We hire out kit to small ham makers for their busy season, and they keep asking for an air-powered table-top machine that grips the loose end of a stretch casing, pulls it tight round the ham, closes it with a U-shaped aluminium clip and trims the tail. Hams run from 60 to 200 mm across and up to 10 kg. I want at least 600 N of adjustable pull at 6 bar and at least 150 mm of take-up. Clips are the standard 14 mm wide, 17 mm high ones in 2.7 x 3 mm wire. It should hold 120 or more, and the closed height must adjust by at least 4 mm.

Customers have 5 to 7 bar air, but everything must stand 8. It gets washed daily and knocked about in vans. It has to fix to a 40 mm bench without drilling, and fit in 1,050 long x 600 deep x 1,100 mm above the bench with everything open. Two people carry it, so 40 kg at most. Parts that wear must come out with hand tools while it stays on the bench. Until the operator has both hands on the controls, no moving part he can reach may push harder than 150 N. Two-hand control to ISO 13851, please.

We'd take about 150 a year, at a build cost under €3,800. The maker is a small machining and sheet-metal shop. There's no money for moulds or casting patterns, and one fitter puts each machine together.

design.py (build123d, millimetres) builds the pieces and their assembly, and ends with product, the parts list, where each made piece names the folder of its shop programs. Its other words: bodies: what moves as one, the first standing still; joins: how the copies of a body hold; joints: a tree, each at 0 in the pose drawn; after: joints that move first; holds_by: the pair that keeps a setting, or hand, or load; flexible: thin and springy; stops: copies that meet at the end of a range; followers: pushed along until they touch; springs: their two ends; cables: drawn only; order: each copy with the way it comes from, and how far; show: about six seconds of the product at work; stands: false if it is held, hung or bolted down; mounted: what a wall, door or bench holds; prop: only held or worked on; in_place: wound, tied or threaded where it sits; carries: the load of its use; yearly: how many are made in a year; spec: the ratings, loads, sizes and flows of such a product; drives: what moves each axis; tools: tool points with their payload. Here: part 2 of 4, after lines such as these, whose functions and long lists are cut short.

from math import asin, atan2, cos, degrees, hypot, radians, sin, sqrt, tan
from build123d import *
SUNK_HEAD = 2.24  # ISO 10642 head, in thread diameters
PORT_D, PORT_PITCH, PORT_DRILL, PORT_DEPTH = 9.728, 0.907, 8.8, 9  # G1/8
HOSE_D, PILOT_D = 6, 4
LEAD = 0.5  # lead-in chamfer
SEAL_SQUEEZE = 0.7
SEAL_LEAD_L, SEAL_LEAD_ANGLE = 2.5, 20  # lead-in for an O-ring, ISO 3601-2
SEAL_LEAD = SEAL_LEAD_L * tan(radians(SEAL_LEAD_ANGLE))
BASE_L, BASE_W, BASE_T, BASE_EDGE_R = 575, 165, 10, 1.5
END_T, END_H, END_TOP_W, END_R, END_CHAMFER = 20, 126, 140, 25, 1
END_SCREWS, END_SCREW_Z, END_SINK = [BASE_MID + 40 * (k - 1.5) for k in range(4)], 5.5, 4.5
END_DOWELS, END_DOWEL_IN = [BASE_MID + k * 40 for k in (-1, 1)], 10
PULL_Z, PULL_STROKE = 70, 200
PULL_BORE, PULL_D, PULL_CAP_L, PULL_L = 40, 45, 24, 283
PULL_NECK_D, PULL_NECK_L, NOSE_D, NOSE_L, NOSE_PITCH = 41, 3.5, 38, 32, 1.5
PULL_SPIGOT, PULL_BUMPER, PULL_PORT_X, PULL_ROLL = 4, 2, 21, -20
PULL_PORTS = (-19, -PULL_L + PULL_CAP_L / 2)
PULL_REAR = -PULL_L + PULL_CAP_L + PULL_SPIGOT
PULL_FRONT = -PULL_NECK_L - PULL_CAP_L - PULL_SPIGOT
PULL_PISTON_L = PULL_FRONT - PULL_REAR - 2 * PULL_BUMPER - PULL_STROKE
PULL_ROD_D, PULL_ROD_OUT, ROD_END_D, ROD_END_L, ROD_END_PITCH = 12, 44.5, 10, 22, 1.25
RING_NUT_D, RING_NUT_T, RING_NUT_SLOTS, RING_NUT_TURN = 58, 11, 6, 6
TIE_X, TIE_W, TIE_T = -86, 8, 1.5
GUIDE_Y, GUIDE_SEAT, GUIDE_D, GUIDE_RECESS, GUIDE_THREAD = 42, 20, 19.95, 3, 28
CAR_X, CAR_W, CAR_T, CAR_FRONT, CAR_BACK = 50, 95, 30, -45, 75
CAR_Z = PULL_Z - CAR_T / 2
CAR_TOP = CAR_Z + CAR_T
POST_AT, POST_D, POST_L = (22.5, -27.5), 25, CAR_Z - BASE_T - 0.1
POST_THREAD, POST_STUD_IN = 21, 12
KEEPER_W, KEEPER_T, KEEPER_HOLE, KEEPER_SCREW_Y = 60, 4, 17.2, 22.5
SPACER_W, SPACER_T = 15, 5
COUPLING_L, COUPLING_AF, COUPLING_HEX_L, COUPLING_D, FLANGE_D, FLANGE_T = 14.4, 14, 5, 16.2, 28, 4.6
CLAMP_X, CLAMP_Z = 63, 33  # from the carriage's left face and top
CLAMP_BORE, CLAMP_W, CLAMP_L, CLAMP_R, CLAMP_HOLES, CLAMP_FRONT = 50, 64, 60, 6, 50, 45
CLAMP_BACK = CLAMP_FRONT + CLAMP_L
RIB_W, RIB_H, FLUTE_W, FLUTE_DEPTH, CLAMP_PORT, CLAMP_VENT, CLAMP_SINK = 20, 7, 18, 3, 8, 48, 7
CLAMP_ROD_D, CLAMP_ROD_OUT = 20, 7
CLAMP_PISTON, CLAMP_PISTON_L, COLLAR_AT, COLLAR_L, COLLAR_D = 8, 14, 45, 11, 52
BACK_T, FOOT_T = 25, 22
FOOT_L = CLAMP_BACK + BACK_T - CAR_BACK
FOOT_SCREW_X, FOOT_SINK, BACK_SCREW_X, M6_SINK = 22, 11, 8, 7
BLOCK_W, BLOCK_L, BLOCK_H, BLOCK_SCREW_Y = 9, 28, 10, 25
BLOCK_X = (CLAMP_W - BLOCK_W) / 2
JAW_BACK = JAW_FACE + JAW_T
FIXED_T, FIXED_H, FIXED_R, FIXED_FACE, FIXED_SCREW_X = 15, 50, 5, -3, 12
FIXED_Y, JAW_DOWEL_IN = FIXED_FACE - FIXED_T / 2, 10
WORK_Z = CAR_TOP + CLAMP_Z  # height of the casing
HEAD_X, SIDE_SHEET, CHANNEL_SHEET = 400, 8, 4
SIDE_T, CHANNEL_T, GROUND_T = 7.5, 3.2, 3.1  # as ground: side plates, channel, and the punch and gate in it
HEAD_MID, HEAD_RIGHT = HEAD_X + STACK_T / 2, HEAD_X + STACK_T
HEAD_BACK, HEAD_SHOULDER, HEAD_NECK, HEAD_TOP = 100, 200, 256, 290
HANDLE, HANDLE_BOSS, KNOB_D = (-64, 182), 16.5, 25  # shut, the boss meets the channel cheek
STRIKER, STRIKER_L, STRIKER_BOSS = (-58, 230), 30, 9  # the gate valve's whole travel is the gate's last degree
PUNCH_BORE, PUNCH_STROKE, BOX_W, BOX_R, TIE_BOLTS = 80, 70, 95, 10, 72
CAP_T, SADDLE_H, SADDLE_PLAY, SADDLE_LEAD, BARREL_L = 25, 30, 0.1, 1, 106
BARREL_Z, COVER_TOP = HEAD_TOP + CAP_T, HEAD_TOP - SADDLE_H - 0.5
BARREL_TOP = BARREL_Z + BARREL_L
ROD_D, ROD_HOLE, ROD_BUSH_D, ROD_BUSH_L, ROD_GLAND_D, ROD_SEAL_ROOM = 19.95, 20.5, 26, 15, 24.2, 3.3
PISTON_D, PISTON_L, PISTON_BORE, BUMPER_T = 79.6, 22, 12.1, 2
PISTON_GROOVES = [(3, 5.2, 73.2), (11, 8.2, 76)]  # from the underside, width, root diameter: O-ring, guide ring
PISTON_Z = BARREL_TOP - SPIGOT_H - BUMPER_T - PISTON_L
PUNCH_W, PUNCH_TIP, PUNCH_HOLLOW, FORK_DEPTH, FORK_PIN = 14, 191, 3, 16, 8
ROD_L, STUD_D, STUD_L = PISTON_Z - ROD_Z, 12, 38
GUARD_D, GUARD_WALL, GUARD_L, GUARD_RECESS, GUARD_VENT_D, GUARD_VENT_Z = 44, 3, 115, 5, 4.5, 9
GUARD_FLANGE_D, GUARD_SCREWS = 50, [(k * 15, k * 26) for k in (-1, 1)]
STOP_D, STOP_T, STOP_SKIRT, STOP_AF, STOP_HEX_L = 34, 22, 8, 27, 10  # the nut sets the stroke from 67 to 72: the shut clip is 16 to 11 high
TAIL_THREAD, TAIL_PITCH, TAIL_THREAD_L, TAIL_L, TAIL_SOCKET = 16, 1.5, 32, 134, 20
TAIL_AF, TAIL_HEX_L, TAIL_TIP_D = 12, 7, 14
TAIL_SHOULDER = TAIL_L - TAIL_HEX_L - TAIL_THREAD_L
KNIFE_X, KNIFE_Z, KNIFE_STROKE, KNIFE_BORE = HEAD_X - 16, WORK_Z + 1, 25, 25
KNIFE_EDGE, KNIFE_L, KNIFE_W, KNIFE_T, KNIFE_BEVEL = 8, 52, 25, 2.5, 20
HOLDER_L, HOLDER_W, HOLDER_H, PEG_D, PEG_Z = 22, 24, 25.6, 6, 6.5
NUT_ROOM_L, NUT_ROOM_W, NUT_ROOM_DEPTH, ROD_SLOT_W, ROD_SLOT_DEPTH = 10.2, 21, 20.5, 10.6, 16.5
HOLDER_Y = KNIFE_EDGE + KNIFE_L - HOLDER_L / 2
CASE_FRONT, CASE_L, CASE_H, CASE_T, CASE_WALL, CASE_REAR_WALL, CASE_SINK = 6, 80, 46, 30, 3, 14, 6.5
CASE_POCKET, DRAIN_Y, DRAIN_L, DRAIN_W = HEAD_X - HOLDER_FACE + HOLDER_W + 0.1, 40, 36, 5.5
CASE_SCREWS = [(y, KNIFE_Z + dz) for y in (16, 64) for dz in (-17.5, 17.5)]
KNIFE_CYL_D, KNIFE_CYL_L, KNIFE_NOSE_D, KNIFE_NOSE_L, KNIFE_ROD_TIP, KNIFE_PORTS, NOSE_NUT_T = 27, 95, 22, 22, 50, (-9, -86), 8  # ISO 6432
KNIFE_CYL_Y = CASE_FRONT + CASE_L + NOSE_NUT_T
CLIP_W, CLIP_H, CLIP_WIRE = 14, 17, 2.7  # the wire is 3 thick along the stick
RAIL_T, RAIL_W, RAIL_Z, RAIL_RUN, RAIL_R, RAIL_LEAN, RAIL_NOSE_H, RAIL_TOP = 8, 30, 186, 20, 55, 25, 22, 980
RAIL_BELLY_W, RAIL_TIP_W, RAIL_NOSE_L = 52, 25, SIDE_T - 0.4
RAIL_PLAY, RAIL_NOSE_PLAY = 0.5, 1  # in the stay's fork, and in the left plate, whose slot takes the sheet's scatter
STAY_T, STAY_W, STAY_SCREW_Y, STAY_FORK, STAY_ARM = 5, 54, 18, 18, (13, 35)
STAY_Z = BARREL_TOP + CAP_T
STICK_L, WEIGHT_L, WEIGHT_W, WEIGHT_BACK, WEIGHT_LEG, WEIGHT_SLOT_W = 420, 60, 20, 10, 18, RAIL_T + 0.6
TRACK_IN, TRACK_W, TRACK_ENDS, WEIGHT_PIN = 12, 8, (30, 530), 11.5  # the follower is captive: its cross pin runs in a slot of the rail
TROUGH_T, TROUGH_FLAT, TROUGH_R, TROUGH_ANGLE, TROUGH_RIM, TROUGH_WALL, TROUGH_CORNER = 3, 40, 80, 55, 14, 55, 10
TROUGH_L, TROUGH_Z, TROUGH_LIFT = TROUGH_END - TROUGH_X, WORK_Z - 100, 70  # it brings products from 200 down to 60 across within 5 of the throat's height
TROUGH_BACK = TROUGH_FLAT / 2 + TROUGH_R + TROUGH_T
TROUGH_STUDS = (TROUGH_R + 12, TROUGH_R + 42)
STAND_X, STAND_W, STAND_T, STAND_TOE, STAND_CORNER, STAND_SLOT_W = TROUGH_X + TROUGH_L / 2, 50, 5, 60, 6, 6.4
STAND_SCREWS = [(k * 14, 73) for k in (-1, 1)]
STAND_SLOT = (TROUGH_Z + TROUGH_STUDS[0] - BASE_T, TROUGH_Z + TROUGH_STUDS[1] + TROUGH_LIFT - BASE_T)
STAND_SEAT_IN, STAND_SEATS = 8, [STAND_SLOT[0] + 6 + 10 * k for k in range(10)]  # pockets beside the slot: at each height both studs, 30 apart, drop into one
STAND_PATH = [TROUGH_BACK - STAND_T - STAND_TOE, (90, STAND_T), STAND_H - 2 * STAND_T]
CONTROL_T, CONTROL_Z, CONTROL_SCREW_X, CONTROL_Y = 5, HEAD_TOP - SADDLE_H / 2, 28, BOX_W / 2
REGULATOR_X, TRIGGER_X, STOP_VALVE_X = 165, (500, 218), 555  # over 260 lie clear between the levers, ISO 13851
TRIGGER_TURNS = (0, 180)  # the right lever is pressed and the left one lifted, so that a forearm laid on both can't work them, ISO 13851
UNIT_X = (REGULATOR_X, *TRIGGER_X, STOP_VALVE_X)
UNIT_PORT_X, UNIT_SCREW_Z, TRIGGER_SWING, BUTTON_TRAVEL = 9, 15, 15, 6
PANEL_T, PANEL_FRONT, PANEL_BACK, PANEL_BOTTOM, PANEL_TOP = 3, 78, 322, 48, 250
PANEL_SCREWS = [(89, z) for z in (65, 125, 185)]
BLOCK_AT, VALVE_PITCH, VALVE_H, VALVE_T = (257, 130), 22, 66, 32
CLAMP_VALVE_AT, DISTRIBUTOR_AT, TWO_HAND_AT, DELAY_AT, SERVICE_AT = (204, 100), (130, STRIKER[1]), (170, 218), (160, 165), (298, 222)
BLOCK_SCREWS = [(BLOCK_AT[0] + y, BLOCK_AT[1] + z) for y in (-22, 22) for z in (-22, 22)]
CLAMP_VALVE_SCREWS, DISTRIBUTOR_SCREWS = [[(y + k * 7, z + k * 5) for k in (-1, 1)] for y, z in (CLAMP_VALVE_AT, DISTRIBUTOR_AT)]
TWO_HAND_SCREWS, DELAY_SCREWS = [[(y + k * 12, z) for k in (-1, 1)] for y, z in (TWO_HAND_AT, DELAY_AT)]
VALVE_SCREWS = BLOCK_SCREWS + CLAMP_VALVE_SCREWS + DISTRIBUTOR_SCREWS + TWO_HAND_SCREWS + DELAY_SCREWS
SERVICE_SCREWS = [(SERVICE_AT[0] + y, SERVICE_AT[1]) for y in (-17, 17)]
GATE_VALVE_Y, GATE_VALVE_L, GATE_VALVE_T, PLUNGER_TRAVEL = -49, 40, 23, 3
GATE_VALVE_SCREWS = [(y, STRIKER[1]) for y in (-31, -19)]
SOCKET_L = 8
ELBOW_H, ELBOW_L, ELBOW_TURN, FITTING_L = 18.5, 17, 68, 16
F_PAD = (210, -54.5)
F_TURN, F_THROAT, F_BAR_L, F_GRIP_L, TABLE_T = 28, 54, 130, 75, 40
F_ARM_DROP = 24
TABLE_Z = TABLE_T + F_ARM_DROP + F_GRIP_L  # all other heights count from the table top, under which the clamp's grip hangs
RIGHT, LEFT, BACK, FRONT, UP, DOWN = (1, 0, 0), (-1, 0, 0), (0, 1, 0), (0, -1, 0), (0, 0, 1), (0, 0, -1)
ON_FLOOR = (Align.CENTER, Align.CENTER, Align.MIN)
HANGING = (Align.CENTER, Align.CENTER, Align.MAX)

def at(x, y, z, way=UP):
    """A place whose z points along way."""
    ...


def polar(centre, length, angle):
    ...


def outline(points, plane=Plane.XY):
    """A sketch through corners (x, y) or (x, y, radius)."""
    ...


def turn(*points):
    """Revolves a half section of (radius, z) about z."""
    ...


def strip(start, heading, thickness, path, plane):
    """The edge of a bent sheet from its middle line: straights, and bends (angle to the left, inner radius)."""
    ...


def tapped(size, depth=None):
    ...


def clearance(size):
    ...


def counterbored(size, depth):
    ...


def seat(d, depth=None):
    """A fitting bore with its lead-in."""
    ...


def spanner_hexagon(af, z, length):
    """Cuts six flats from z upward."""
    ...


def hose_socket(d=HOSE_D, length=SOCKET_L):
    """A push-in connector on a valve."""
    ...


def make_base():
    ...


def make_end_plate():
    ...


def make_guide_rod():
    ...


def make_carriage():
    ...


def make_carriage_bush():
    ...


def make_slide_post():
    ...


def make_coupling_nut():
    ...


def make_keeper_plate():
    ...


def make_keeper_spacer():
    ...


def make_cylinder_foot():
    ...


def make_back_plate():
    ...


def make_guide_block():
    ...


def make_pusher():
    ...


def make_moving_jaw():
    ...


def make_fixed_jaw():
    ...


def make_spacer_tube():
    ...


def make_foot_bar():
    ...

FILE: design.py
def make_punch_rod():
    with BuildPart() as rod:
        R, r, top = ROD_D / 2, STUD_D / 2, ROD_L + STUD_L
        turn((0, 0), (R - 1, 0), (R, 1), (R, ROD_L - SEAL_LEAD_L), (R - SEAL_LEAD, ROD_L), (r, ROD_L), (r, top - 1), (r - 1, top), (0, top))
        t = CHANNEL_T / 2
        extrude(outline([(-t - LEAD, 0), (t + LEAD, 0), (t, LEAD), (t, FORK_DEPTH), (-t, FORK_DEPTH), (-t, LEAD)], Plane.XZ), ROD_D, both=True, mode=Mode.SUBTRACT)
        with Locations(at(0, 0, FORK_PIN, RIGHT)):
            Hole(3)
    return rod.part


def make_tail_rod():
    with BuildPart() as rod:
        R, r, tip, end = ROD_D / 2, TAIL_THREAD / 2, TAIL_TIP_D / 2, TAIL_L - TAIL_HEX_L
        land = [(R - SEAL_LEAD, 0), (R, SEAL_LEAD_L), (R, TAIL_SHOULDER - SEAL_LEAD_L), (R - SEAL_LEAD, TAIL_SHOULDER)]  # it enters the cap's seal from either end
        turn((0, 0), *land, (r, TAIL_SHOULDER), (r, end - 1), (tip, end), (tip, TAIL_L), (0, TAIL_L))
        spanner_hexagon(TAIL_AF, end, TAIL_HEX_L)
        with Locations(at(0, 0, 0, DOWN)):
            tapped(STUD_D, TAIL_SOCKET)
    return rod.part


def make_stop_nut():
    with BuildPart() as nut:
        Cylinder(STOP_D / 2, STOP_T, align=ON_FLOOR)
        spanner_hexagon(STOP_AF, STOP_T - STOP_HEX_L, STOP_HEX_L)
        with Locations(at(0, 0, 0, DOWN)):
            CounterBoreHole(TAIL_THREAD / 2, ROD_HOLE / 2, STOP_SKIRT)  # the skirt passes over the rod's shoulder
    return nut.part


def make_stop_guard():
    with BuildPart() as guard:
        R, r = GUARD_FLANGE_D / 2, GUARD_D / 2
        turn((0, 0), (R - LEAD, 0), (R, LEAD), (R, GUARD_RECESS), (r, GUARD_RECESS), (r, GUARD_L - 2), (r - 2, GUARD_L), (0, GUARD_L))
        Hole(GUARD_D / 2 - GUARD_WALL, GUARD_L - 4)
        with Locations(at(0, GUARD_D / 2, GUARD_VENT_Z, BACK)):
            Hole(GUARD_VENT_D / 2, 2 * GUARD_WALL)  # lets out the air that the rod displaces
    return guard.part


def make_knife():
    with BuildPart() as knife:
        bevel = KNIFE_T / tan(radians(KNIFE_BEVEL))
        extrude(outline([(0, 0), (KNIFE_L, 0), (KNIFE_L, KNIFE_T), (bevel, KNIFE_T)], Plane.XZ), KNIFE_W / 2, both=True)
        with Locations(*[(KNIFE_L - HOLDER_L / 2, y) for y in (-PEG_Z, PEG_Z)]):
            Hole(PEG_D / 2 + 0.1)
    return knife.part


def make_knife_holder():
    """Drops over two locked nuts on the piston rod, slides in the case, and carries the blade on two pegs."""
    with BuildPart() as holder:
        Box(HOLDER_L, HOLDER_H, HOLDER_W, align=HANGING)
        with BuildSketch(Plane.XY.offset(-HOLDER_W)):
            RectangleRounded(NUT_ROOM_L, NUT_ROOM_W, 2.6)
        extrude(amount=NUT_ROOM_DEPTH, mode=Mode.SUBTRACT)
        with Locations((0, 0, -HOLDER_W)):
            Box(HOLDER_L, ROD_SLOT_W, ROD_SLOT_DEPTH, align=(Align.MIN, Align.CENTER, Align.MIN), mode=Mode.SUBTRACT)
        with GridLocations(0, 2 * PEG_Z, 1, 2):
            Cylinder(PEG_D / 2, KNIFE_T, align=ON_FLOOR)
    return holder.part


def make_knife_case():
    with BuildPart() as case:
        Box(CASE_L, CASE_H, CASE_T, align=(Align.MIN, Align.CENTER, Align.MAX))
        fillet(case.edges().filter_by(Axis.Z), 4)
        with BuildSketch():
            with Locations((CASE_WALL, 0)):
                RectangleRounded(CASE_L - CASE_WALL - CASE_REAR_WALL, KNIFE_W + 1, 4.5, align=(Align.MIN, Align.CENTER))
        extrude(amount=-CASE_POCKET, mode=Mode.SUBTRACT)
        with Locations((DRAIN_Y - CASE_FRONT, 0)):
            Box(DRAIN_L, CASE_H, DRAIN_W, align=HANGING, mode=Mode.SUBTRACT)  # rinsed from above, drained below; too narrow for a finger
        Box(4 * CASE_WALL + 4, KNIFE_W + 1, KNIFE_T + 0.5, align=HANGING, mode=Mode.SUBTRACT)
        with Locations(at(CASE_L, 0, KNIFE_X - HEAD_X, RIGHT)):
            Hole(KNIFE_NOSE_D / 2, CASE_REAR_WALL + 2)
        with Locations(*[at(y - CASE_FRONT, z - KNIFE_Z, -CASE_T, DOWN) for y, z in CASE_SCREWS]):
            counterbored(4, CASE_SINK)
    return case.part


# The rail's upper edge, from the clip channel outward: a straight, a bend, and the leaning upright.
RAIL_CENTRE = (-RAIL_RUN, RAIL_R)
RAIL_FOOT = polar(RAIL_CENTRE, RAIL_R, 180 + RAIL_LEAN)
RAIL_L = (RAIL_TOP - RAIL_Z - RAIL_FOOT[1]) / cos(radians(RAIL_LEAN))


def on_rail(up, inside=0):
    """A point of the upright, in the rail's own plane."""
    return polar(polar(RAIL_FOOT, up, 90 + RAIL_LEAN), inside, 180 + RAIL_LEAN)


RAIL_SCREWS = [on_rail(up, RAIL_W - 4) for up in (75, 130)]
RAIL_BELLY = on_rail((STAY_Z + STAY_T - RAIL_Z - on_rail(0, RAIL_BELLY_W)[1]) / cos(radians(RAIL_LEAN)), RAIL_BELLY_W)  # widest where the stay holds it


def make_clip_rail():
    with BuildPart() as rail:
        with BuildSketch():
            with BuildLine():
                Polyline((-RAIL_RUN, -RAIL_W), (0, -RAIL_W), (0, -RAIL_NOSE_H), (RAIL_NOSE_L, -RAIL_NOSE_H), (RAIL_NOSE_L, 0), (-RAIL_RUN, 0))
                RadiusArc((-RAIL_RUN, 0), RAIL_FOOT, RAIL_R)
                FilletPolyline(RAIL_FOOT, on_rail(RAIL_L), on_rail(RAIL_L, RAIL_TIP_W), RAIL_BELLY, on_rail(0, RAIL_W), radius=10)
                RadiusArc(on_rail(0, RAIL_W), (-RAIL_RUN, -RAIL_W), -RAIL_R - RAIL_W)
            make_face()
            SlotCenterPoint(on_rail(sum(TRACK_ENDS) / 2, TRACK_IN), on_rail(TRACK_ENDS[0], TRACK_IN), TRACK_W, mode=Mode.SUBTRACT)
        extrude(amount=RAIL_T / 2, both=True)
        with Locations(*RAIL_SCREWS):
            tapped(6)
    return rail.part


def make_rail_stay():
    with BuildPart() as stay:
        root, w, fork, (inner, outer) = -TIE_BOLTS / 2 + 10, STAY_W / 2, (RAIL_T + RAIL_PLAY) / 2, STAY_ARM
        floor, elbow = HEAD_X + RAIL_BELLY[0] - HEAD_MID - 1, -BOX_W / 2 - 10
        extrude(outline([(root, -w, 5), (root, w, 5), (elbow, w, 10), (elbow - 20, outer, 10), (floor - 12, outer, 10), (floor - 12, -inner, 5), (floor + STAY_FORK, -inner, 3), (floor + STAY_FORK, -fork, 2),
                         (floor, -fork), (floor, fork), (floor + STAY_FORK, fork, 2), (floor + STAY_FORK, inner, 3), (elbow - 70, inner, 20), (elbow, -w, 20)]), STAY_T)
        with Locations(*[(-TIE_BOLTS / 2, y) for y in (-STAY_SCREW_Y, STAY_SCREW_Y)]):
            clearance(8)
    return stay.part


def make_clip_stick():
    with BuildPart() as stick:
        legs = CLIP_H - CLIP_WIRE
        extrude(strip((SIDE_T, CLIP_WIRE / 2), 180, CLIP_WIRE, [SIDE_T + RAIL_RUN, (RAIL_LEAN - 90, RAIL_R - CLIP_WIRE), STICK_L], Plane.XY), CLIP_W / 2, both=True)
        for z in (CLIP_W / 2 - CLIP_WIRE, -CLIP_W / 2):
            extrude(strip((SIDE_T, -legs / 2), 180, legs, [SIDE_T + RAIL_RUN, (RAIL_LEAN - 90, RAIL_R), STICK_L], Plane.XY.offset(z)), CLIP_WIRE)
    return stick.part


def make_follower_weight():
    with BuildPart() as weight:
        with BuildSketch():
            with Locations((-WEIGHT_LEG, 0)):
                Rectangle(WEIGHT_LEG + WEIGHT_BACK, WEIGHT_W, align=(Align.MIN, Align.CENTER))
            Rectangle(WEIGHT_LEG, WEIGHT_SLOT_W, align=(Align.MAX, Align.CENTER), mode=Mode.SUBTRACT)
        extrude(amount=WEIGHT_L)
        with Locations(at(-WEIGHT_PIN, -WEIGHT_W / 2, WEIGHT_L / 2, FRONT)):
            seat(6)
    return weight.part


TROUGH_FRONT_WING = [TROUGH_FLAT / 2, (TROUGH_ANGLE, TROUGH_R), TROUGH_RIM]
TROUGH_REAR_WING = [TROUGH_FLAT / 2, (90, TROUGH_R), TROUGH_WALL]


def sheet_corners(part, thickness):
    """The corners of a bent sheet."""
    return part.edges().filter_by(GeomType.LINE).filter_by(lambda e: abs(e.length - thickness) < 1e-3)


def make_trough():
    with BuildPart() as trough:
        rim = polar(polar((-TROUGH_FLAT / 2, TROUGH_R), TROUGH_R + TROUGH_T / 2, -90 - TROUGH_ANGLE), TROUGH_RIM, 180 - TROUGH_ANGLE)
        extrude(strip(rim, -TROUGH_ANGLE, TROUGH_T, [*TROUGH_FRONT_WING[:0:-1], TROUGH_FLAT, *TROUGH_REAR_WING[1:]], Plane.YZ), TROUGH_L)
        fillet(sheet_corners(trough, TROUGH_T), TROUGH_CORNER)
        with Locations(*[at(TROUGH_L / 2, TROUGH_BACK, z, BACK) for z in TROUGH_STUDS]):
            Hole(3, 2 * TROUGH_T)
    return trough.part


def make_trough_stand():
    with BuildPart() as stand:
        extrude(strip((STAND_TOE, STAND_T / 2), 0, STAND_T, STAND_PATH, Plane.YZ), STAND_W / 2, both=True)
        fillet(sheet_corners(stand, STAND_T), STAND_CORNER)
        with BuildSketch(Plane.XZ.offset(-TROUGH_BACK)):
            with Locations((0, sum(STAND_SLOT) / 2)):
                SlotOverall(STAND_SLOT[1] - STAND_SLOT[0] + 6, STAND_SLOT_W, rotation=90)
            for z in STAND_SEATS:
                SlotCenterPoint((3.5 - STAND_SEAT_IN, z + 1.2), (-STAND_SEAT_IN, z), STAND_SLOT_W)  # slopes down, away from the slot
        extrude(amount=-STAND_T, mode=Mode.SUBTRACT)
        with Locations(*STAND_SCREWS):
            clearance(6)
    return stand.part


UNIT_SCREWS = [(x, CONTROL_Z + z) for x in UNIT_X for z in (-UNIT_SCREW_Z, UNIT_SCREW_Z)]
STAY_SCREWS = [(HEAD_X + x, RAIL_Z + z) for x, z in RAIL_SCREWS]


def make_control_plate():
    with BuildPart() as plate:
        left, right, stay = REGULATOR_X - 26 - HEAD_MID, STOP_VALVE_X + 26 - HEAD_MID, STAY_SCREWS[1][0] - HEAD_MID
        box, web, wing, top = BOX_W / 2 + 8, SADDLE_H / 2, 26, STAY_SCREWS[1][1] + 12 - CONTROL_Z
        extrude(outline([(left, -wing, 6), (-box - 12, -wing, 6), (-box, -web, 6), (box, -web, 6), (box + 12, -wing, 6), (right, -wing, 6), (right, wing, 6), (box + 12, wing, 6), (box, web, 6),
                         (-box, web, 6), (stay + 14, top, 8), (stay - 14, top, 8), (stay - 24, wing, 6), (left, wing, 6)]), -CONTROL_T)
        with GridLocations(2 * CONTROL_SCREW_X, 0, 2, 1):
            clearance(5)
        with Locations(*[(x - HEAD_MID, z - CONTROL_Z) for x, z in STAY_SCREWS]):
            clearance(6)
        with Locations(*[(x - HEAD_MID, z - CONTROL_Z) for x, z in UNIT_SCREWS]):
            clearance(4)
        with Locations(*[(x + k * UNIT_PORT_X - HEAD_MID, 0) for x in UNIT_X for k in (-1, 1)]):
            Hole(6)
    return plate.part


def make_valve_panel():
    with BuildPart() as panel:
        extrude(outline([(PANEL_FRONT, PANEL_BOTTOM, 6), (HEAD_BACK + 10, PANEL_BOTTOM, 10), (CLAMP_VALVE_AT[0] - 20, PANEL_BOTTOM + 34, 10), (PANEL_BACK - 24, PANEL_BOTTOM + 34, 10), (PANEL_BACK, HEAD_SHOULDER, 10),
                         (PANEL_BACK, PANEL_TOP, 10), (HEAD_BACK + 10, PANEL_TOP, 10), (PANEL_FRONT, HEAD_SHOULDER, 6)]), PANEL_T)
        with Locations(*PANEL_SCREWS):
            clearance(6)
        with Locations(*VALVE_SCREWS, *SERVICE_SCREWS):
            clearance(4)
        with Locations(BLOCK_AT):
            Hole(6)
    return panel.part


# ---------------------------------------------------------------- bought: cylinders, insides
def make_ring(bore, outside, length):
    with BuildPart() as ring:
        Cylinder(outside / 2, length, align=ON_FLOOR)
        Hole(bore / 2)
    return ring.part


def make_seal(bore, outside, length):
    """A rubber ring at its free size, for a gland of this bore and outside."""
    with BuildPart() as seal:
        with BuildSketch(Plane.XZ):
            with Locations(((bore + outside) / 4, length / 2)):
                RectangleRounded((outside - bore) / 2 + SEAL_SQUEEZE, length - 0.4, 1.5)
        revolve(axis=Axis.Z)
    return seal.part


def pull_port(z):
    with Locations(at(PULL_PORT_X, 0, z, RIGHT)):
        Cylinder(7.6, 3, align=ON_FLOOR, mode=Mode.SUBTRACT)
        Hole(PORT_D / 2, 7)
        Hole(2.5, PULL_PORT_X - 7)
    with Locations(Rot(0, 0, -50) * at(PULL_D / 2, 0, z, RIGHT)):
        Hole(2.5, 2)  # the air cushion's needle


def make_pull_front_cap():
    with BuildPart() as cap:
        R, seam = PULL_D / 2, PULL_FRONT + PULL_SPIGOT
        turn((10, PULL_FRONT), (PULL_BORE / 2, PULL_FRONT), (PULL_BORE / 2, seam), (R - 0.3, seam), (R, seam + 0.3), (R, -PULL_NECK_L), (PULL_NECK_D / 2, -PULL_NECK_L), (PULL_NECK_D / 2, 0), (NOSE_D / 2, 0),
             (NOSE_D / 2, NOSE_L - 1), (NOSE_D / 2 - 1, NOSE_L), (8, NOSE_L), (8, 30), (10, 30), (10, 24), (7.5, 24), (7.5, 4), (6.3, 4), (6.3, -10), (10, -10))
        pull_port(PULL_PORTS[0])
    return cap.part


def make_pull_rear_cap():
    with BuildPart() as cap:
        R, seam = PULL_D / 2, PULL_REAR - PULL_SPIGOT
        turn((0, -PULL_L), (R - 1.5, -PULL_L), (R, 1.5 - PULL_L), (R, seam - 0.3), (R - 0.3, seam), (PULL_BORE / 2, seam), (PULL_BORE / 2, PULL_REAR), (10, PULL_REAR), (10, 7 - PULL_L), (0, 7 - PULL_L))
        pull_port(PULL_PORTS[1])
    return cap.part


def make_pull_rod():
    with BuildPart() as rod:
        R, r, piston, tip = PULL_ROD_D / 2, ROD_END_D / 2, PULL_REAR + PULL_BUMPER, PULL_ROD_OUT + ROD_END_L
        turn((0, piston), (4, piston), (4, piston + PULL_PISTON_L), (R, piston + PULL_PISTON_L), (R, PULL_ROD_OUT), (r - 0.8, PULL_ROD_OUT), (r - 0.8, PULL_ROD_OUT + 2), (r, PULL_ROD_OUT + 3), (r, tip - 1), (r - 1, tip), (0, tip))
        with Locations((0, 0, PULL_ROD_OUT)):
            with GridLocations(0, 14, 1, 2):
                Box(PULL_ROD_D, 4, 9, align=HANGING, mode=Mode.SUBTRACT)  # spanner flats
    return rod.part


def make_pull_piston():
    with BuildPart() as piston:
        R = PULL_BORE / 2 - 0.3
        turn((4, 0), (R, 0), (R, 2), (16, 2), (16, 7), (R, 7), (R, 10), (18, 10), (18, 17), (R, 17), (R, PULL_PISTON_L), (4, PULL_PISTON_L))
    return piston.part


def make_ring_nut():
    with BuildPart() as nut:
        Cylinder(RING_NUT_D / 2, RING_NUT_T, align=ON_FLOOR)
        chamfer(nut.edges().sort_by(Axis.Z)[-1], 1)
        Hole(NOSE_D / 2)
        with PolarLocations(RING_NUT_D / 2, RING_NUT_SLOTS, RING_NUT_TURN):
            Box(6, 8, RING_NUT_T, align=ON_FLOOR, mode=Mode.SUBTRACT)
    return nut.part


def make_clamp_cylinder():
    with BuildPart() as body:
        with BuildSketch():
            RectangleRounded(CLAMP_W, CLAMP_W, CLAMP_R)
            with Locations((0, CLAMP_W / 2)):
                Rectangle(RIB_W, 2 * RIB_H)
            with PolarLocations(CLAMP_W / 2, 3, 180, 270):
                Rectangle(2 * FLUTE_DEPTH, FLUTE_W, mode=Mode.SUBTRACT)
        extrude(amount=CLAMP_L)
        groove = COLLAR_AT + COLLAR_L
        room = [(0, CLAMP_PISTON), (12, CLAMP_PISTON), (12, CLAMP_PISTON - 3), (CLAMP_BORE / 2, CLAMP_PISTON - 3), (CLAMP_BORE / 2, COLLAR_AT), (COLLAR_D / 2, COLLAR_AT), (COLLAR_D / 2, groove),
                (COLLAR_D / 2 + 1.5, groove), (COLLAR_D / 2 + 1.5, groove + 2), (COLLAR_D / 2 + 0.5, groove + 2), (COLLAR_D / 2 + 0.5, CLAMP_L), (0, CLAMP_L)]
        revolve(outline(room, Plane.XZ), Axis.Z, mode=Mode.SUBTRACT)
        with Locations((0, 0, CLAMP_L)):
            with GridLocations(CLAMP_HOLES, CLAMP_HOLES, 2, 2):
                counterbored(6, CLAMP_SINK)
        with Locations(at(0, CLAMP_W / 2 + RIB_H, CLAMP_PORT, BACK)):
            Hole(PORT_D / 2, PORT_DEPTH)
        with Locations(at(0, CLAMP_W / 2, CLAMP_PISTON - 1.5, BACK)):
            Hole(1.25, 9)
        with Locations(at(0, CLAMP_W / 2 + RIB_H, CLAMP_VENT, (0, 3, 1))):
            Hole(0.6, 17)
    return body.part


def make_clamp_circlip():
    with BuildPart() as clip:
        with BuildSketch():
            Circle(COLLAR_D / 2 + 1.5)
            with Locations((-1, 0)):
                Circle(COLLAR_D / 2 - 3, mode=Mode.SUBTRACT)
            with Locations((-23, -6), (-23, 6)):
                Circle(3.5)
                Circle(1.25, mode=Mode.SUBTRACT)
            with Locations((-COLLAR_D / 2, 0)):
                Rectangle(14, 6, mode=Mode.SUBTRACT)
        extrude(amount=2)
    return clip.part


def make_clamp_rod():
    with BuildPart() as rod:
        R, r, top, tip = CLAMP_BORE / 2 - 0.2, CLAMP_ROD_D / 2, CLAMP_PISTON + CLAMP_PISTON_L, CLAMP_L + CLAMP_ROD_OUT
        turn((0, CLAMP_PISTON), (R, CLAMP_PISTON), (R, CLAMP_PISTON + 4), (21, CLAMP_PISTON + 4), (21, CLAMP_PISTON + 9), (R, CLAMP_PISTON + 9), (R, top), (r, top), (r, tip - LEAD), (r - LEAD, tip), (0, tip))
        with Locations((0, 0, tip)):
            Hole(5, 18)
    return rod.part


def make_knife_cylinder():
    with BuildPart() as body:
        R, r = KNIFE_CYL_D / 2, KNIFE_NOSE_D / 2
        turn((0, -KNIFE_CYL_L), (R - 1, -KNIFE_CYL_L), (R, 1 - KNIFE_CYL_L), (R, 0), (r, 0), (r, KNIFE_NOSE_L - 1), (r - 1, KNIFE_NOSE_L), (5.05, KNIFE_NOSE_L), (5.05, -4), (6.5, -4), (6.5, -20),
             (KNIFE_BORE / 2, -20), (KNIFE_BORE / 2, -32 - KNIFE_STROKE), (5, -32 - KNIFE_STROKE), (5, 4 - KNIFE_CYL_L), (0, 4 - KNIFE_CYL_L))
        with Locations(*[at(0, R - 1.5, z, BACK) for z in KNIFE_PORTS]):
            Cylinder(7.6, 3, align=ON_FLOOR, mode=Mode.SUBTRACT)
            Hole(PORT_D / 2, 6)
            Hole(2, 8)
    return body.part


def make_knife_rod():
    with BuildPart() as rod:
        R, back = KNIFE_BORE / 2 - 0.05, -32 - KNIFE_STROKE
        turn((0, back), (R, back), (R, back + 12), (5, back + 12), (5, KNIFE_ROD_TIP - 1), (4, KNIFE_ROD_TIP), (0, KNIFE_ROD_TIP))
    return rod.part


# ---------------------------------------------------------------- bought: valves and fittings
def fitting_foot():
    Cylinder(PORT_D / 2, 5.5, align=HANGING)
    Cylinder(7.4, 1.2, align=ON_FLOOR)
    with BuildSketch() as hexagon:
        RegularPolygon(6.5, 6, major_radius=False, rotation=15)
    extrude(hexagon.sketch, 5.5)


def make_elbow():
    with BuildPart() as elbow:
        fitting_foot()
        Cylinder(4.5, ELBOW_H, align=ON_FLOOR)
        with Locations((0, 0, ELBOW_H)):
            Sphere(5.2)
        with Locations(at(2, 0, ELBOW_H, RIGHT)):
            Cylinder(5.75, ELBOW_L - 5, align=ON_FLOOR)
            Cylinder(4, ELBOW_L - 2, align=ON_FLOOR)
        with Locations(at(ELBOW_L, 0, ELBOW_H, RIGHT)):
            Cylinder(5.25, 1.5, align=HANGING)
            Hole(HOSE_D / 2, 12)
            Hole(2, ELBOW_L + 1)
        with Locations((0, 0, ELBOW_H + 1)):
            Cylinder(2.2, ELBOW_H + 7, align=HANGING, mode=Mode.SUBTRACT)
    return elbow.part


def make_fitting():
    with BuildPart() as fitting:
        fitting_foot()
        Cylinder(5.5, FITTING_L - 3, align=ON_FLOOR)
        Cylinder(4, FITTING_L, align=ON_FLOOR)
        with Locations((0, 0, FITTING_L)):
            Cylinder(5.25, 1.5, align=HANGING)
            CounterBoreHole(2, HOSE_D / 2, 12)
    return fitting.part


def mounting(points, depth=8):
    """Tapped M4 holes in a valve's back, at z = 0."""
    with Locations(*points):
        Hole(2, depth)


def about(centre, points):
    return [(y - centre[0], z - centre[1]) for y, z in points]


VALVE_Y = [k * VALVE_PITCH for k in (-1, 0, 1)]  # carriage, punch, knife
VALVE_OUT = (-9, -23)


def make_valve_block():
    with BuildPart() as block:
        Box(3 * VALVE_PITCH + 12, VALVE_H - 10, 12, align=HANGING)
        with Locations(*[(y, 0) for y in VALVE_Y]):
            Box(VALVE_PITCH - 2, VALVE_H, VALVE_T, align=HANGING)
        fillet(block.edges().group_by(Axis.Z)[0], 3)
        with Locations(*[at(y, VALVE_H / 2, x, BACK) for y in VALVE_Y for x in VALVE_OUT], at(VALVE_Y[0], -VALVE_H / 2, VALVE_OUT[1], FRONT)):
            hose_socket()
        hose_socket(length=PANEL_T + SOCKET_L)
        with Locations(at(VALVE_Y[0], -14, -VALVE_T, DOWN), *[at(y, 22, -VALVE_T, DOWN) for y in VALVE_Y]):
            hose_socket(PILOT_D)
        with Locations(*[at(y, -VALVE_H / 2, -VALVE_T / 2, FRONT) for y in VALVE_Y[1:]]):
            Cylinder(6, 16, align=ON_FLOOR)  # throttling silencers
        with Locations(*[at(y, 6, -VALVE_T, DOWN) for y in VALVE_Y]):
            Cylinder(7, 9, align=ON_FLOOR)  # setting knobs
        with Locations(at(VALVE_Y[0] - VALVE_PITCH / 2 + 1, 0, VALVE_OUT[1], LEFT)):
            Cylinder(4, 9, align=ON_FLOOR)  # needle of the pull's feed throttle
        mounting(about(BLOCK_AT, BLOCK_SCREWS))
    return block.part


CLAMP_VALVE, DISTRIBUTOR, TWO_HAND, DELAY = (24, 20, 36), (24, 20, 40), (36, 30, 24), (40, 30, 24)
PORT_ROWS, DISTRIBUTOR_ROWS, DELAY_PORT_Z = (-6, -18), (-10, -33), 8  # rows: from the panel; the last: up and down from the valve's middle


def make_clamp_valve():
    with BuildPart() as valve:
        w, h, t = CLAMP_VALVE
        Box(w, h, t, align=HANGING)
        chamfer(valve.edges().filter_by(Axis.Z), 2)
        with Locations(at(3, 3, -t, DOWN), at(-w / 2, -3, -27, LEFT)):
            hose_socket()
        with Locations(at(-6, -5, -t, DOWN), at(0, h / 2, PORT_ROWS[0], BACK)):
            hose_socket(PILOT_D)
        mounting(about(CLAMP_VALVE_AT, CLAMP_VALVE_SCREWS))
    return valve.part


def make_distributor():
    with BuildPart() as block:
        w, h, t = DISTRIBUTOR
        Box(w, h, t, align=HANGING)
        chamfer(block.edges().filter_by(Axis.Z), 2)
        with Locations(at(-w / 2, 0, DISTRIBUTOR_ROWS[1], LEFT), at(0, -h / 2, DISTRIBUTOR_ROWS[0], FRONT)):
            hose_socket()
        with Locations(*[at(0, h / 2, x, BACK) for x in DISTRIBUTOR_ROWS], at(0, -h / 2, DISTRIBUTOR_ROWS[1], FRONT)):
            hose_socket(PILOT_D)
        mounting(about(DISTRIBUTOR_AT, DISTRIBUTOR_SCREWS))
    return block.part


def make_two_hand_block():
    with BuildPart() as block:
        w, h, t = TWO_HAND
        Box(w, h, t, align=HANGING)
        fillet(block.edges().filter_by(Axis.Z), 3)
        with Locations(*[at(0, h / 2, x, BACK) for x in PORT_ROWS], at(w / 2, 0, PORT_ROWS[0], RIGHT)):
            hose_socket(PILOT_D)
        mounting(about(TWO_HAND_AT, TWO_HAND_SCREWS))
    return block.part


def make_delay_valve():
    with BuildPart() as valve:
        w, h, t = DELAY
        Box(w, h, t, align=HANGING)
        fillet(valve.edges().filter_by(Axis.Z), 3)
        with GridLocations(12, 0, 3, 1):
            Cylinder(5, t + 5, align=HANGING)  # a knob for each delay
        with Locations(*[at(w / 2, z, x, RIGHT) for x in PORT_ROWS for z in (-DELAY_PORT_Z, DELAY_PORT_Z)]):
            hose_socket(PILOT_D)
        mounting(about(DELAY_AT, DELAY_SCREWS))
    return valve.part


def make_service_unit():
    with BuildPart() as unit:
        Box(46, 44, 50, align=ON_FLOOR)
        fillet(unit.edges().filter_by(Axis.Y), 4)
        with Locations(at(0, 0, 27, BACK)):
            Cylinder(16, 62, align=ON_FLOOR)  # pressure knob
        with Locations(at(0, 0, 27, FRONT)):
            Cylinder(19, 100, align=ON_FLOOR)  # filter bowl
            Cylinder(5, 112, align=ON_FLOOR)  # drain
        with Locations(at(0, 0, 27, RIGHT)):
            Cylinder(10, 36, align=ON_FLOOR)  # slide valve: shuts off and dumps
            Cylinder(5, 50, align=ON_FLOOR)  # coupling plug, DN 7.2
        with Locations(at(50, 0, 27, RIGHT)):
            Hole(3.6, 20)
        with Locations(at(-23, 0, 27, LEFT)):
            hose_socket()
        mounting(about(SERVICE_AT, SERVICE_SCREWS))
    return unit.part


def make_tension_regulator():
    with BuildPart() as regulator:
        Box(42, 42, 40, align=ON_FLOOR)
        fillet(regulator.edges().filter_by(Axis.Y), 5)
        with Locations(at(0, 0, 21, BACK)):
            Cylinder(17, 27, align=ON_FLOOR)
            Cylinder(14, 58, align=ON_FLOOR)
        with Locations(at(0, 34, 21, BACK)):
            with PolarLocations(14.5, 12):
                Cylinder(1.5, 24, align=ON_FLOOR, mode=Mode.SUBTRACT)
        with Locations(*[at(x, 0, 0, DOWN) for x in (-UNIT_PORT_X, UNIT_PORT_X)]):
            hose_socket(length=CONTROL_T + SOCKET_L)
        mounting([(0, -UNIT_SCREW_Z), (0, UNIT_SCREW_Z)])
        with Locations((0, 0, 40)):
            Hole(PORT_D / 2, PORT_DEPTH)
    return regulator.part


def make_gauge():
    with BuildPart() as gauge:
        turn((0, -7), (PORT_D / 2, -7), (PORT_D / 2, 0), (7, 0), (7, 6), (20, 6), (20, 28), (18, 28), (18, 25), (0, 25))
        with Locations(Pos(0, 0, 25) * Rot(0, 0, 35)):
            Box(1.2, 15, 1, align=(Align.CENTER, Align.MIN, Align.MIN))
        with Locations((0, 0, 25)):
            with PolarLocations(15.5, 11, -45, 270, endpoint=True):
                Box(3, 0.6, 0.6, mode=Mode.SUBTRACT)
    return gauge.part


TRIGGER_PIN = 50


def make_trigger_valve():
    with BuildPart() as valve:
        Box(34, 42, 38, align=ON_FLOOR)
        fillet(valve.edges().filter_by(Axis.Z), 3)
        with GridLocations(16, 0, 2, 1):
            Box(5, 18, TRIGGER_PIN + 7, align=ON_FLOOR)
        with Locations(at(0, 0, TRIGGER_PIN, RIGHT)):
            Cylinder(2.5, 16)
        with Locations(*[at(x, 0, 0, DOWN) for x in (-UNIT_PORT_X, UNIT_PORT_X)]):
            hose_socket(PILOT_D, CONTROL_T + SOCKET_L)
        mounting([(0, -UNIT_SCREW_Z), (0, UNIT_SCREW_Z)])
    return valve.part

def make_trigger_lever():
    with BuildPart() as lever:
        turn((0, 0), (4, 0), (4, 35), (7, 40), (10, 80, 6), (0, 80))
        with Locations(at(0, 0, 0, RIGHT)):
            Cylinder(8, 10.8)
            Hole(2.55)
    return lever.part


BUTTON_SEAT = 40


def make_stop_valve():
    with BuildPart() as valve:
        Box(36, 42, 38, align=ON_FLOOR)
        fillet(valve.edges().filter_by(Axis.Z), 3)
        Cylinder(14, BUTTON_SEAT + 8, align=ON_FLOOR)
        with Locations((0, 0, BUTTON_SEAT + 8)):
            Hole(6.05, 5)
        with Locations((0, 0, BUTTON_SEAT + 3)):
            Cylinder(8.05, BUTTON_TRAVEL + 3, align=HANGING, mode=Mode.SUBTRACT)
        with Locations(*[at(x, 0, 0, DOWN) for x in (-UNIT_PORT_X, UNIT_PORT_X)]):
            hose_socket(length=CONTROL_T + SOCKET_L)
        mounting([(0, -UNIT_SCREW_Z), (0, UNIT_SCREW_Z)])
    return valve.part


def make_stop_button():
    with BuildPart() as button:
        turn((0, 0), (8, 0), (8, 3), (6, 3), (6, 16), (20, 16), (20, 25, 5), (0, 28))
    return button.part


GATE_VALVE_PORTS = (-16.5, -5)  # supply, outlet
PLUNGER_X = -6
PLUNGER_OUT = GATE_VALVE_Y - STRIKER[0] - 3


def make_gate_valve():
    with BuildPart() as valve:
        Box(GATE_VALVE_L, 15, GATE_VALVE_T, align=(Align.MIN, Align.CENTER, Align.MAX))
        with Locations(*[at(GATE_VALVE_L, 0, x, RIGHT) for x in GATE_VALVE_PORTS]):
            hose_socket()
        with Locations(at(0, 0, PLUNGER_X, LEFT)):
            Hole(3.05, 3)
        with Locations(at(3, 0, PLUNGER_X, RIGHT)):
            Cylinder(4.05, PLUNGER_TRAVEL + 4, align=ON_FLOOR, mode=Mode.SUBTRACT)
        with Locations(*[(y - GATE_VALVE_Y, 0) for y, _ in GATE_VALVE_SCREWS]):
            clearance(4)
    return valve.part


def make_gate_plunger():
    with BuildPart() as plunger:
        collar = -3 - PLUNGER_TRAVEL
        turn((0, collar - 3), (4, collar - 3), (4, collar), (3, collar), (3, PLUNGER_OUT - 0.5), (2.5, PLUNGER_OUT), (0, PLUNGER_OUT))
    return plunger.part


def make_ball_knob():
    with BuildPart() as knob:
        with Locations((0, 0, KNOB_D / 2 - 3)):
            Sphere(KNOB_D / 2)
        split(bisect_by=Plane.XY)
        Hole(3, 11)
    return knob.part


def make_barrel_tie():
    with BuildPart() as tie:
        hose = (PULL_D / 2 + HOSE_D / 2, 0)
        for grow, mode in ((TIE_T, Mode.ADD), (0, Mode.SUBTRACT)):
            with BuildSketch():
                with BuildLine():
                    R, r = PULL_D / 2 + grow, HOSE_D / 2 + grow
                    lean = 90 - degrees(asin((R - r) / hose[0]))
                    ThreePointArc(polar((0, 0), R, lean), (-R, 0), polar((0, 0), R, -lean))
                    Line(polar((0, 0), R, -lean), polar(hose, r, -lean))
                    ThreePointArc(polar(hose, r, -lean), polar(hose, r, 0), polar(hose, r, lean))
                    Line(polar(hose, r, lean), polar((0, 0), R, lean))
                make_face()
            extrude(amount=TIE_W / 2, both=True, mode=mode)
        with Locations(Rot(0, 0, 50) * Pos(PULL_D / 2 + 4.5, 0)):
            Box(8, 10, TIE_W + 5)
    return tie.part


def make_hose_tie():
    with BuildPart() as tie:
        with BuildSketch():
            SlotOverall(2 * HOSE_D + 2.4, HOSE_D + 2.4)
            SlotOverall(2 * HOSE_D + 0.2, HOSE_D + 0.2, mode=Mode.SUBTRACT)
        extrude(amount=2, both=True)
        with Locations((0, -HOSE_D / 2 - 3)):
            Box(6, 5, 6)
    return tie.part


def make_table_clamp_jaw():
    with BuildPart() as jaw:
        extrude(outline([(-F_THROAT - 14, 2), (-F_THROAT + 12, 2), (-F_THROAT + 20, 9), (-12, 7), (-12, 0), (12, 0), (12, 8, 2), (-20, 17, 40), (-F_THROAT - 14, 20)], Plane.XZ), 12, both=True)
        extrude(outline([(-F_THROAT - 13, -8.5, 8), (-F_THROAT + 8, -8.5), (-12, -5.5), (12, -2.5), (12, 2.5), (-12, 5.5), (-F_THROAT + 8, 8.5), (-F_THROAT - 13, 8.5, 8)]), 25, mode=Mode.INTERSECT)
        extrude(outline([(-13, -10, 2), (9, -10, 4), (9, 10, 5), (-13, 10, 2)]), 6)
        with Locations((-F_THROAT, 0)):
            Box(15, 5, 50, mode=Mode.SUBTRACT)
    return jaw.part


def make_table_clamp_bar():
    with BuildPart() as bar:
        with Locations((-F_THROAT, 0, 20.5)):
            Box(15, 5, F_BAR_L, align=HANGING)
    return bar.part


def make_table_clamp_screw():
    with BuildPart() as screw:
        top, arm = -BASE_T - TABLE_T, -BASE_T - TABLE_T - F_ARM_DROP
        turn((0, top), (10, top), (10, top - 4), (5, top - 9), (5, arm - 22), (10, arm - 24), (11, arm - F_GRIP_L, 6), (0, arm - F_GRIP_L))
        with BuildSketch(Plane.XY.offset(arm)):
            with Locations((-F_THROAT / 2 - 2, 0)):
                SlotOverall(F_THROAT + 26, 18)
            with Locations((-F_THROAT, 0)):
                Rectangle(15, 5, mode=Mode.SUBTRACT)
        extrude(amount=9, both=True)
    return screw.part


# ---------------------------------------------------------------- bought: standard parts
HEX_AF = {5: 8, 6: 10, 8: 13, 10: 16, 12: 18, 16: 24, 22: 27}
KEY_AF = {4: 3, 5: 4, 6: 5, 8: 6, 10: 8}


def shank(d, length):
    turn((0, 0), (d / 2, 0), (d / 2, 0.6 - length), (d / 2 - 0.6, -length), (0, -length))


def hexagon_head(af, height):
    corner, cone = af / sqrt(3), af / sqrt(3) - af / 2
    with BuildSketch() as hexagon:
        RegularPolygon(corner, 6)
    extrude(hexagon.sketch, height)
    cut = [(0, 0), (af / 2 - 0.05, 0), (corner + 0.05, 0.8 * cone), (corner + 0.05, height - 0.8 * cone), (af / 2 - 0.05, height), (0, height)]
    revolve(outline(cut, Plane.XZ), Axis.Z, mode=Mode.INTERSECT)


def key_socket(af, top, depth):
    with BuildSketch(Plane.XY.offset(top)) as hexagon:
        RegularPolygon(af / 2, 6, major_radius=False)
    extrude(hexagon.sketch, -depth, mode=Mode.SUBTRACT)


def make_hexagon_bolt(d, length):
    with BuildPart() as bolt:
        hexagon_head(HEX_AF[d], {6: 4, 8: 5.3, 12: 7.5}[d])
        shank(d, length)
    return bolt.part


def make_cap_screw(d, length):
    with BuildPart() as screw:
        r = {4: 7, 5: 8.5, 6: 10, 8: 13, 10: 16}[d] / 2
        turn((0, 0), (r, 0), (r, 0.9 * d), (0.9 * r, d), (0, d))
        key_socket(KEY_AF[d], d, 0.55 * d)
        shank(d, length)
    return screw.part


def make_sunk_screw(d, length):
    with BuildPart() as screw:
        turn((0, 0), (SUNK_HEAD * d / 2, 0), (0, -SUNK_HEAD * d / 2))
        shank(d, length)
        key_socket(KEY_AF[d] * 0.75, 0, 0.44 * d)
    return screw.part


def make_stud(d, length):
    with BuildPart() as stud:
        shank(d, length)
    return stud.part


def make_button_screw(length):
    with BuildPart() as screw:
        turn((0, 0), (3.8, 0), (3.8, 0.35), (3.1, 1.4), (1.6, 2.2), (0, 2.2))
        key_socket(2.5, 2.2, 1.3)
        shank(4, length)
    return screw.part


def make_shoulder_screw(shoulder_d, shoulder_l, head_d, head_h, thread_d, thread_l):
    with BuildPart() as screw:
        turn((0, 0), (shoulder_d / 2, 0), (shoulder_d / 2, shoulder_l), (head_d / 2, shoulder_l), (head_d / 2, shoulder_l + head_h), (0, shoulder_l + head_h))
        key_socket(KEY_AF[thread_d] - 1, shoulder_l + head_h, 0.6 * head_h)
        shank(thread_d, thread_l)
    return screw.part


def make_nut(d, height):
    with BuildPart() as nut:
        hexagon_head(HEX_AF[d], height)
        Hole(d / 2)
    return nut.part


def make_lock_nut(d):
    with BuildPart() as nut:
        body, height = {8: (6.8, 9.2), 10: (8.4, 11.4)}[d]
        r = HEX_AF[d] / 2 - 0.45
        hexagon_head(HEX_AF[d], body)
        turn((0, body), (r, body), (r, height - 1), (r - 1, height), (0, height))
        Hole(d / 2)
    return nut.part


def make_wing_nut():
    with BuildPart() as nut:
        Cone(6, 4.8, 7.8, align=ON_FLOOR)
        wing = [(5.5, 2.8), (11.4, 7.2), (15, 13.8), (10.2, 15.6), (3.5, 7.8)]
        extrude(outline(wing + [(-x, z) for x, z in wing[::-1]], Plane.XZ), 1.2, both=True)
        Hole(3)
    return nut.part


def make_washer_screw():
    with BuildPart() as screw:
        turn((0, 0), (7.5, 0), (7.5, 1.2), (4.25, 1.2), (4.25, 5.7), (3.8, 6.2), (0, 6.2))
        key_socket(KEY_AF[5], 6.2, 2.8)
        shank(5, 10.8)
    return screw.part


def make_spring_pin():
    with BuildPart() as pin:
        turn((1.8, 0), (2.6, 0), (3, 1.2), (3, 16.8), (2.6, 18), (1.8, 18))
        Box(6, 0.6, 18, align=(Align.MIN, Align.CENTER, Align.MIN), mode=Mode.SUBTRACT)
    return pin.part


def make_dowel(d, length):
    with BuildPart() as pin:
        Cylinder(d / 2, length, align=ON_FLOOR)
        chamfer(pin.edges().filter_by(GeomType.CIRCLE), d / 10)
    return pin.part


def make_o_ring(bore, cord):
    with BuildPart() as ring:
        Torus((bore + cord) / 2, cord / 2)
    return ring.part


def make_guide_ring():
    with BuildPart() as ring:
        Cylinder(PUNCH_BORE / 2 - 0.04, PISTON_GROOVES[1][1] - 0.2, align=ON_FLOOR)
        Hole(PISTON_GROOVES[1][2] / 2)
        Box(PUNCH_BORE, 2, PISTON_L, align=(Align.MIN, Align.CENTER, Align.MIN), mode=Mode.SUBTRACT)
    return ring.part


def make_weld_stud():
    with BuildPart() as stud:
        turn((0, 0), (3, 0), (3, 19.4), (2.4, 20), (0, 20))
    return stud.part


# ---------------------------------------------------------------- where things stand
def lifted(x, y, z):
    """A point whose height counts from the table top."""
    return (x, y, TABLE_Z + z)


def stand(x, y, z, way=UP):
    """A place in the machine whose z points along way."""
    return at(*lifted(x, y, z), way)


def across(x, y=0, z=0):
    """A place across the machine: its x is the machine's y, its y the height."""
    return Location(Plane(lifted(x, y, z), x_dir=BACK, z_dir=RIGHT))


def facing(x, y, z):
    """A place that faces the operator: its x is the machine's x, its y the height."""
    return Location(Plane(lifted(x, y, z), x_dir=RIGHT, z_dir=FRONT))


CLAMP_MID = CAR_X + CLAMP_X
KEEPER_X = CAR_X - SPACER_T - KEEPER_T
COUPLING_X = CAR_X - 0.1 - COUPLING_L
PULL = across(-END_T, 0, PULL_Z) * Rot(0, 0, PULL_ROLL)
PULL_FITTING, PULL_ELBOW = [PULL * Location(Plane((PULL_PORT_X, 0, z), x_dir=UP, z_dir=RIGHT)) for z in PULL_PORTS]
CLAMP = facing(CLAMP_MID, CLAMP_BACK, WORK_Z)
KNIFE = facing(KNIFE_X, KNIFE_CYL_Y, KNIFE_Z)
LOWER_CAP = stand(HEAD_MID, 0, BARREL_Z)
UPPER_CAP = stand(HEAD_MID, 0, BARREL_TOP) * Rot(0, 180, 0)
PISTON = stand(HEAD_MID, 0, PISTON_Z)
TABLE_CLAMP = stand(*F_PAD, BASE_T) * Rot(0, 0, F_TURN)
CLAMP_ELBOW = (CLAMP_MID, CLAMP_BACK - CLAMP_PORT, WORK_Z + CLAMP_W / 2 + RIB_H)
WEIGHT = stand(HEAD_X + on_rail(STICK_L)[0], 0, RAIL_Z + on_rail(STICK_L)[1]) * Rot(0, -RAIL_LEAN, 0)
HOSE_TIE_WAYS = [((-39, 113, 40), (-1, -0.7, 0.8)), ((-53, 92, 54), (-0.25, -1, 0.4))]
HOSE_TIES = [Location(Plane(lifted(*point), x_dir=Vector(UP).project_to_plane(Plane((0, 0, 0), z_dir=way)), z_dir=way)) for point, way in HOSE_TIE_WAYS]
TRIGGERS = [facing(x, CONTROL_Y, CONTROL_Z) * Rot(0, 0, angle) for x, angle in zip(TRIGGER_X, TRIGGER_TURNS)]
SIDES = (-1, 1)

if __name__ == "__main__":
    m4x10, m6x55, trigger_valve, trigger_lever = make_cap_screw(4, 10), make_hexagon_bolt(6, 55), make_trigger_valve(), make_trigger_lever()
    m12x35, m6x20, m8_nut, rod_nut = make_hexagon_bolt(12, 35), make_hexagon_bolt(6, 20), make_lock_nut(8), make_nut(10, 5)
    dowel, fitting, elbow, tube = make_dowel(6, 18), make_fitting(), make_elbow(), make_spacer_tube()
    bush, spacer, guide_block, foot_bar = make_carriage_bush(), make_keeper_spacer(), make_guide_block(), make_foot_bar()
    assembly = Compound(children=[
        stand(0, 0, 0) * make_base(),  # Base-1
        across(-END_T) * make_end_plate(),  # End plate-1
        *[stand(END_SINK - END_T, y, END_SCREW_Z, LEFT) * make_cap_screw(4, 25) for y in END_SCREWS],  # End plate screw
        *[stand(END_DOWEL_IN, y, END_SCREW_Z, LEFT) * make_dowel(4, 16) for y in END_DOWELS],  # End plate dowel
        across(-GUIDE_RECESS, GUIDE_Y, PULL_Z) * make_guide_rod(),  # Guide rod-1
        *[across(-END_T, GUIDE_Y, PULL_Z) * Rot(180, 0, 15) * m12x35, across(HEAD_RIGHT, GUIDE_Y, PULL_Z) * m12x35],  # Guide rod bolt
        TABLE_CLAMP * make_table_clamp_jaw(),  # Table clamp jaw-1
        TABLE_CLAMP * make_table_clamp_bar(),  # Table clamp bar-1
        TABLE_CLAMP * make_table_clamp_screw(),  # Table clamp screw-1

        PULL * make_pull_front_cap(),  # Pull front cap-1
        PULL * Pos(0, 0, PULL_REAR - PULL_SPIGOT) * make_ring(PULL_BORE, PULL_D, PULL_FRONT - PULL_REAR + 2 * PULL_SPIGOT),  # Pull barrel-1
        PULL * make_pull_rear_cap(),  # Pull rear cap-1
        *[PULL * Pos(0, 0, z) * make_ring(22, PULL_BORE, PULL_BUMPER) for z in (PULL_REAR, PULL_FRONT - PULL_BUMPER)],  # Pull bumper
        PULL * Pos(0, 0, 4) * make_ring(PULL_ROD_D + 0.06, 15, 20),  # Pull rod bush-1
        PULL * Pos(0, 0, 24) * make_seal(PULL_ROD_D, 20, 6),  # Pull rod seal-1
        PULL * Rot(0, 0, 15) * make_pull_rod(),  # Pull rod-1
        PULL * Pos(0, 0, PULL_REAR + PULL_BUMPER) * make_pull_piston(),  # Pull piston-1
        PULL * Pos(0, 0, PULL_REAR + PULL_BUMPER + 2) * make_seal(32, PULL_BORE, 5),  # Pull piston seal-1
        PULL * Pos(0, 0, PULL_REAR + PULL_BUMPER + 10) * make_ring(36, PULL_BORE - 0.1, 7),  # Pull guide ring-1
        across(0, 0, PULL_Z) * make_ring_nut(),  # Ring nut-1
        across(TIE_X, 0, PULL_Z) * make_barrel_tie(),  # Barrel tie-1
        *[place * make_hose_tie() for place in HOSE_TIES],  # Hose tie

        stand(CAR_X, 0, CAR_Z) * make_carriage(),  # Carriage-1
        *[stand(CAR_X, GUIDE_Y, PULL_Z, RIGHT) * bush, stand(CAR_X + CAR_W, GUIDE_Y, PULL_Z, LEFT) * bush],  # Carriage bush
        stand(CAR_X + POST_AT[0], POST_AT[1], CAR_Z - POST_L) * make_slide_post(),  # Slide post-1
        stand(CAR_X + POST_AT[0], POST_AT[1], CAR_Z + POST_STUD_IN - 30, DOWN) * make_stud(8, 30),  # Post stud-1
        across(COUPLING_X, 0, PULL_Z) * make_coupling_nut(),  # Coupling nut-1
        *[across(COUPLING_X - 5, 0, PULL_Z) * Rot(0, 0, 20) * rod_nut, *[facing(KNIFE_X, HOLDER_Y + y, KNIFE_Z) * rod_nut for y in (5, 0)]],  # Rod lock nut
        across(KEEPER_X, 0, PULL_Z) * make_keeper_plate(),  # Keeper plate-1
        *[across(CAR_X - SPACER_T, k * KEEPER_SCREW_Y, PULL_Z) * spacer for k in SIDES],  # Keeper spacer
        *[stand(KEEPER_X, k * KEEPER_SCREW_Y, PULL_Z, LEFT) * m6x20 for k in SIDES],  # Keeper screw
        stand(CLAMP_MID, FIXED_Y, CAR_TOP) * make_fixed_jaw(),  # Fixed jaw-1
        stand(CLAMP_MID, FIXED_Y, CAR_TOP - JAW_DOWEL_IN) * dowel,  # Jaw dowel-1
        *[stand(CLAMP_MID + k * FIXED_SCREW_X, FIXED_Y, CAR_Z + M6_SINK, DOWN) * make_cap_screw(6, 35) for k in SIDES],  # Fixed jaw screw
        stand(CLAMP_MID, CAR_BACK, CAR_TOP) * make_cylinder_foot(),  # Cylinder foot-1
        *[stand(CLAMP_MID + k * FOOT_SCREW_X, CAR_BACK + FOOT_L - FOOT_SINK, CAR_TOP - FOOT_T / 2, BACK) * make_cap_screw(8, 55) for k in SIDES],  # Foot screw
        CLAMP * make_back_plate(),  # Back plate-1
        *[stand(CLAMP_MID + k * BACK_SCREW_X, CLAMP_BACK + BACK_T / 2, CAR_TOP - FOOT_T + M6_SINK, DOWN) * make_cap_screw(6, 30) for k in SIDES],  # Back plate screw
        *[stand(CLAMP_MID + k * BLOCK_X, CLAMP_FRONT, CAR_TOP) * guide_block for k in SIDES],  # Guide block
        *[stand(CLAMP_MID + k * BLOCK_X, BLOCK_SCREW_Y, CAR_TOP + BLOCK_H) * make_cap_screw(5, 20) for k in SIDES],  # Guide block screw

        CLAMP * make_clamp_cylinder(),  # Clamp cylinder-1
        CLAMP * Pos(0, 0, COLLAR_AT) * make_ring(23, COLLAR_D, COLLAR_L),  # Clamp collar-1
        CLAMP * Pos(0, 0, COLLAR_AT) * make_ring(CLAMP_ROD_D + 0.06, 23, COLLAR_L),  # Clamp rod bush-1
        CLAMP * Pos(0, 0, COLLAR_AT + COLLAR_L) * make_clamp_circlip(),  # Clamp circlip-1
        CLAMP * make_clamp_rod(),  # Clamp rod-1
        CLAMP * Pos(0, 0, CLAMP_PISTON + 4) * make_seal(42, CLAMP_BORE, 5),  # Clamp piston seal-1
        CLAMP * Pos(0, 0, CLAMP_PISTON + CLAMP_PISTON_L) * make_ring(32, 36, COLLAR_AT - CLAMP_PISTON - CLAMP_PISTON_L),  # Clamp spring-1
        *[CLAMP * Pos(x * CLAMP_HOLES / 2, y * CLAMP_HOLES / 2, CLAMP_L - CLAMP_SINK) * make_cap_screw(6, 65) for x in SIDES for y in SIDES],  # Cylinder screw
        *[stand(*CLAMP_ELBOW) * Rot(0, 0, ELBOW_TURN) * elbow, PULL_ELBOW * elbow],  # Elbow
        facing(CLAMP_MID, JAW_BACK, CAR_TOP) * make_pusher(),  # Pusher-1
        facing(CLAMP_MID, JAW_BACK, WORK_Z) * make_sunk_screw(10, 25),  # Pusher screw-1
        stand(CLAMP_MID, JAW_BACK, CAR_TOP) * make_moving_jaw(),  # Moving jaw-1
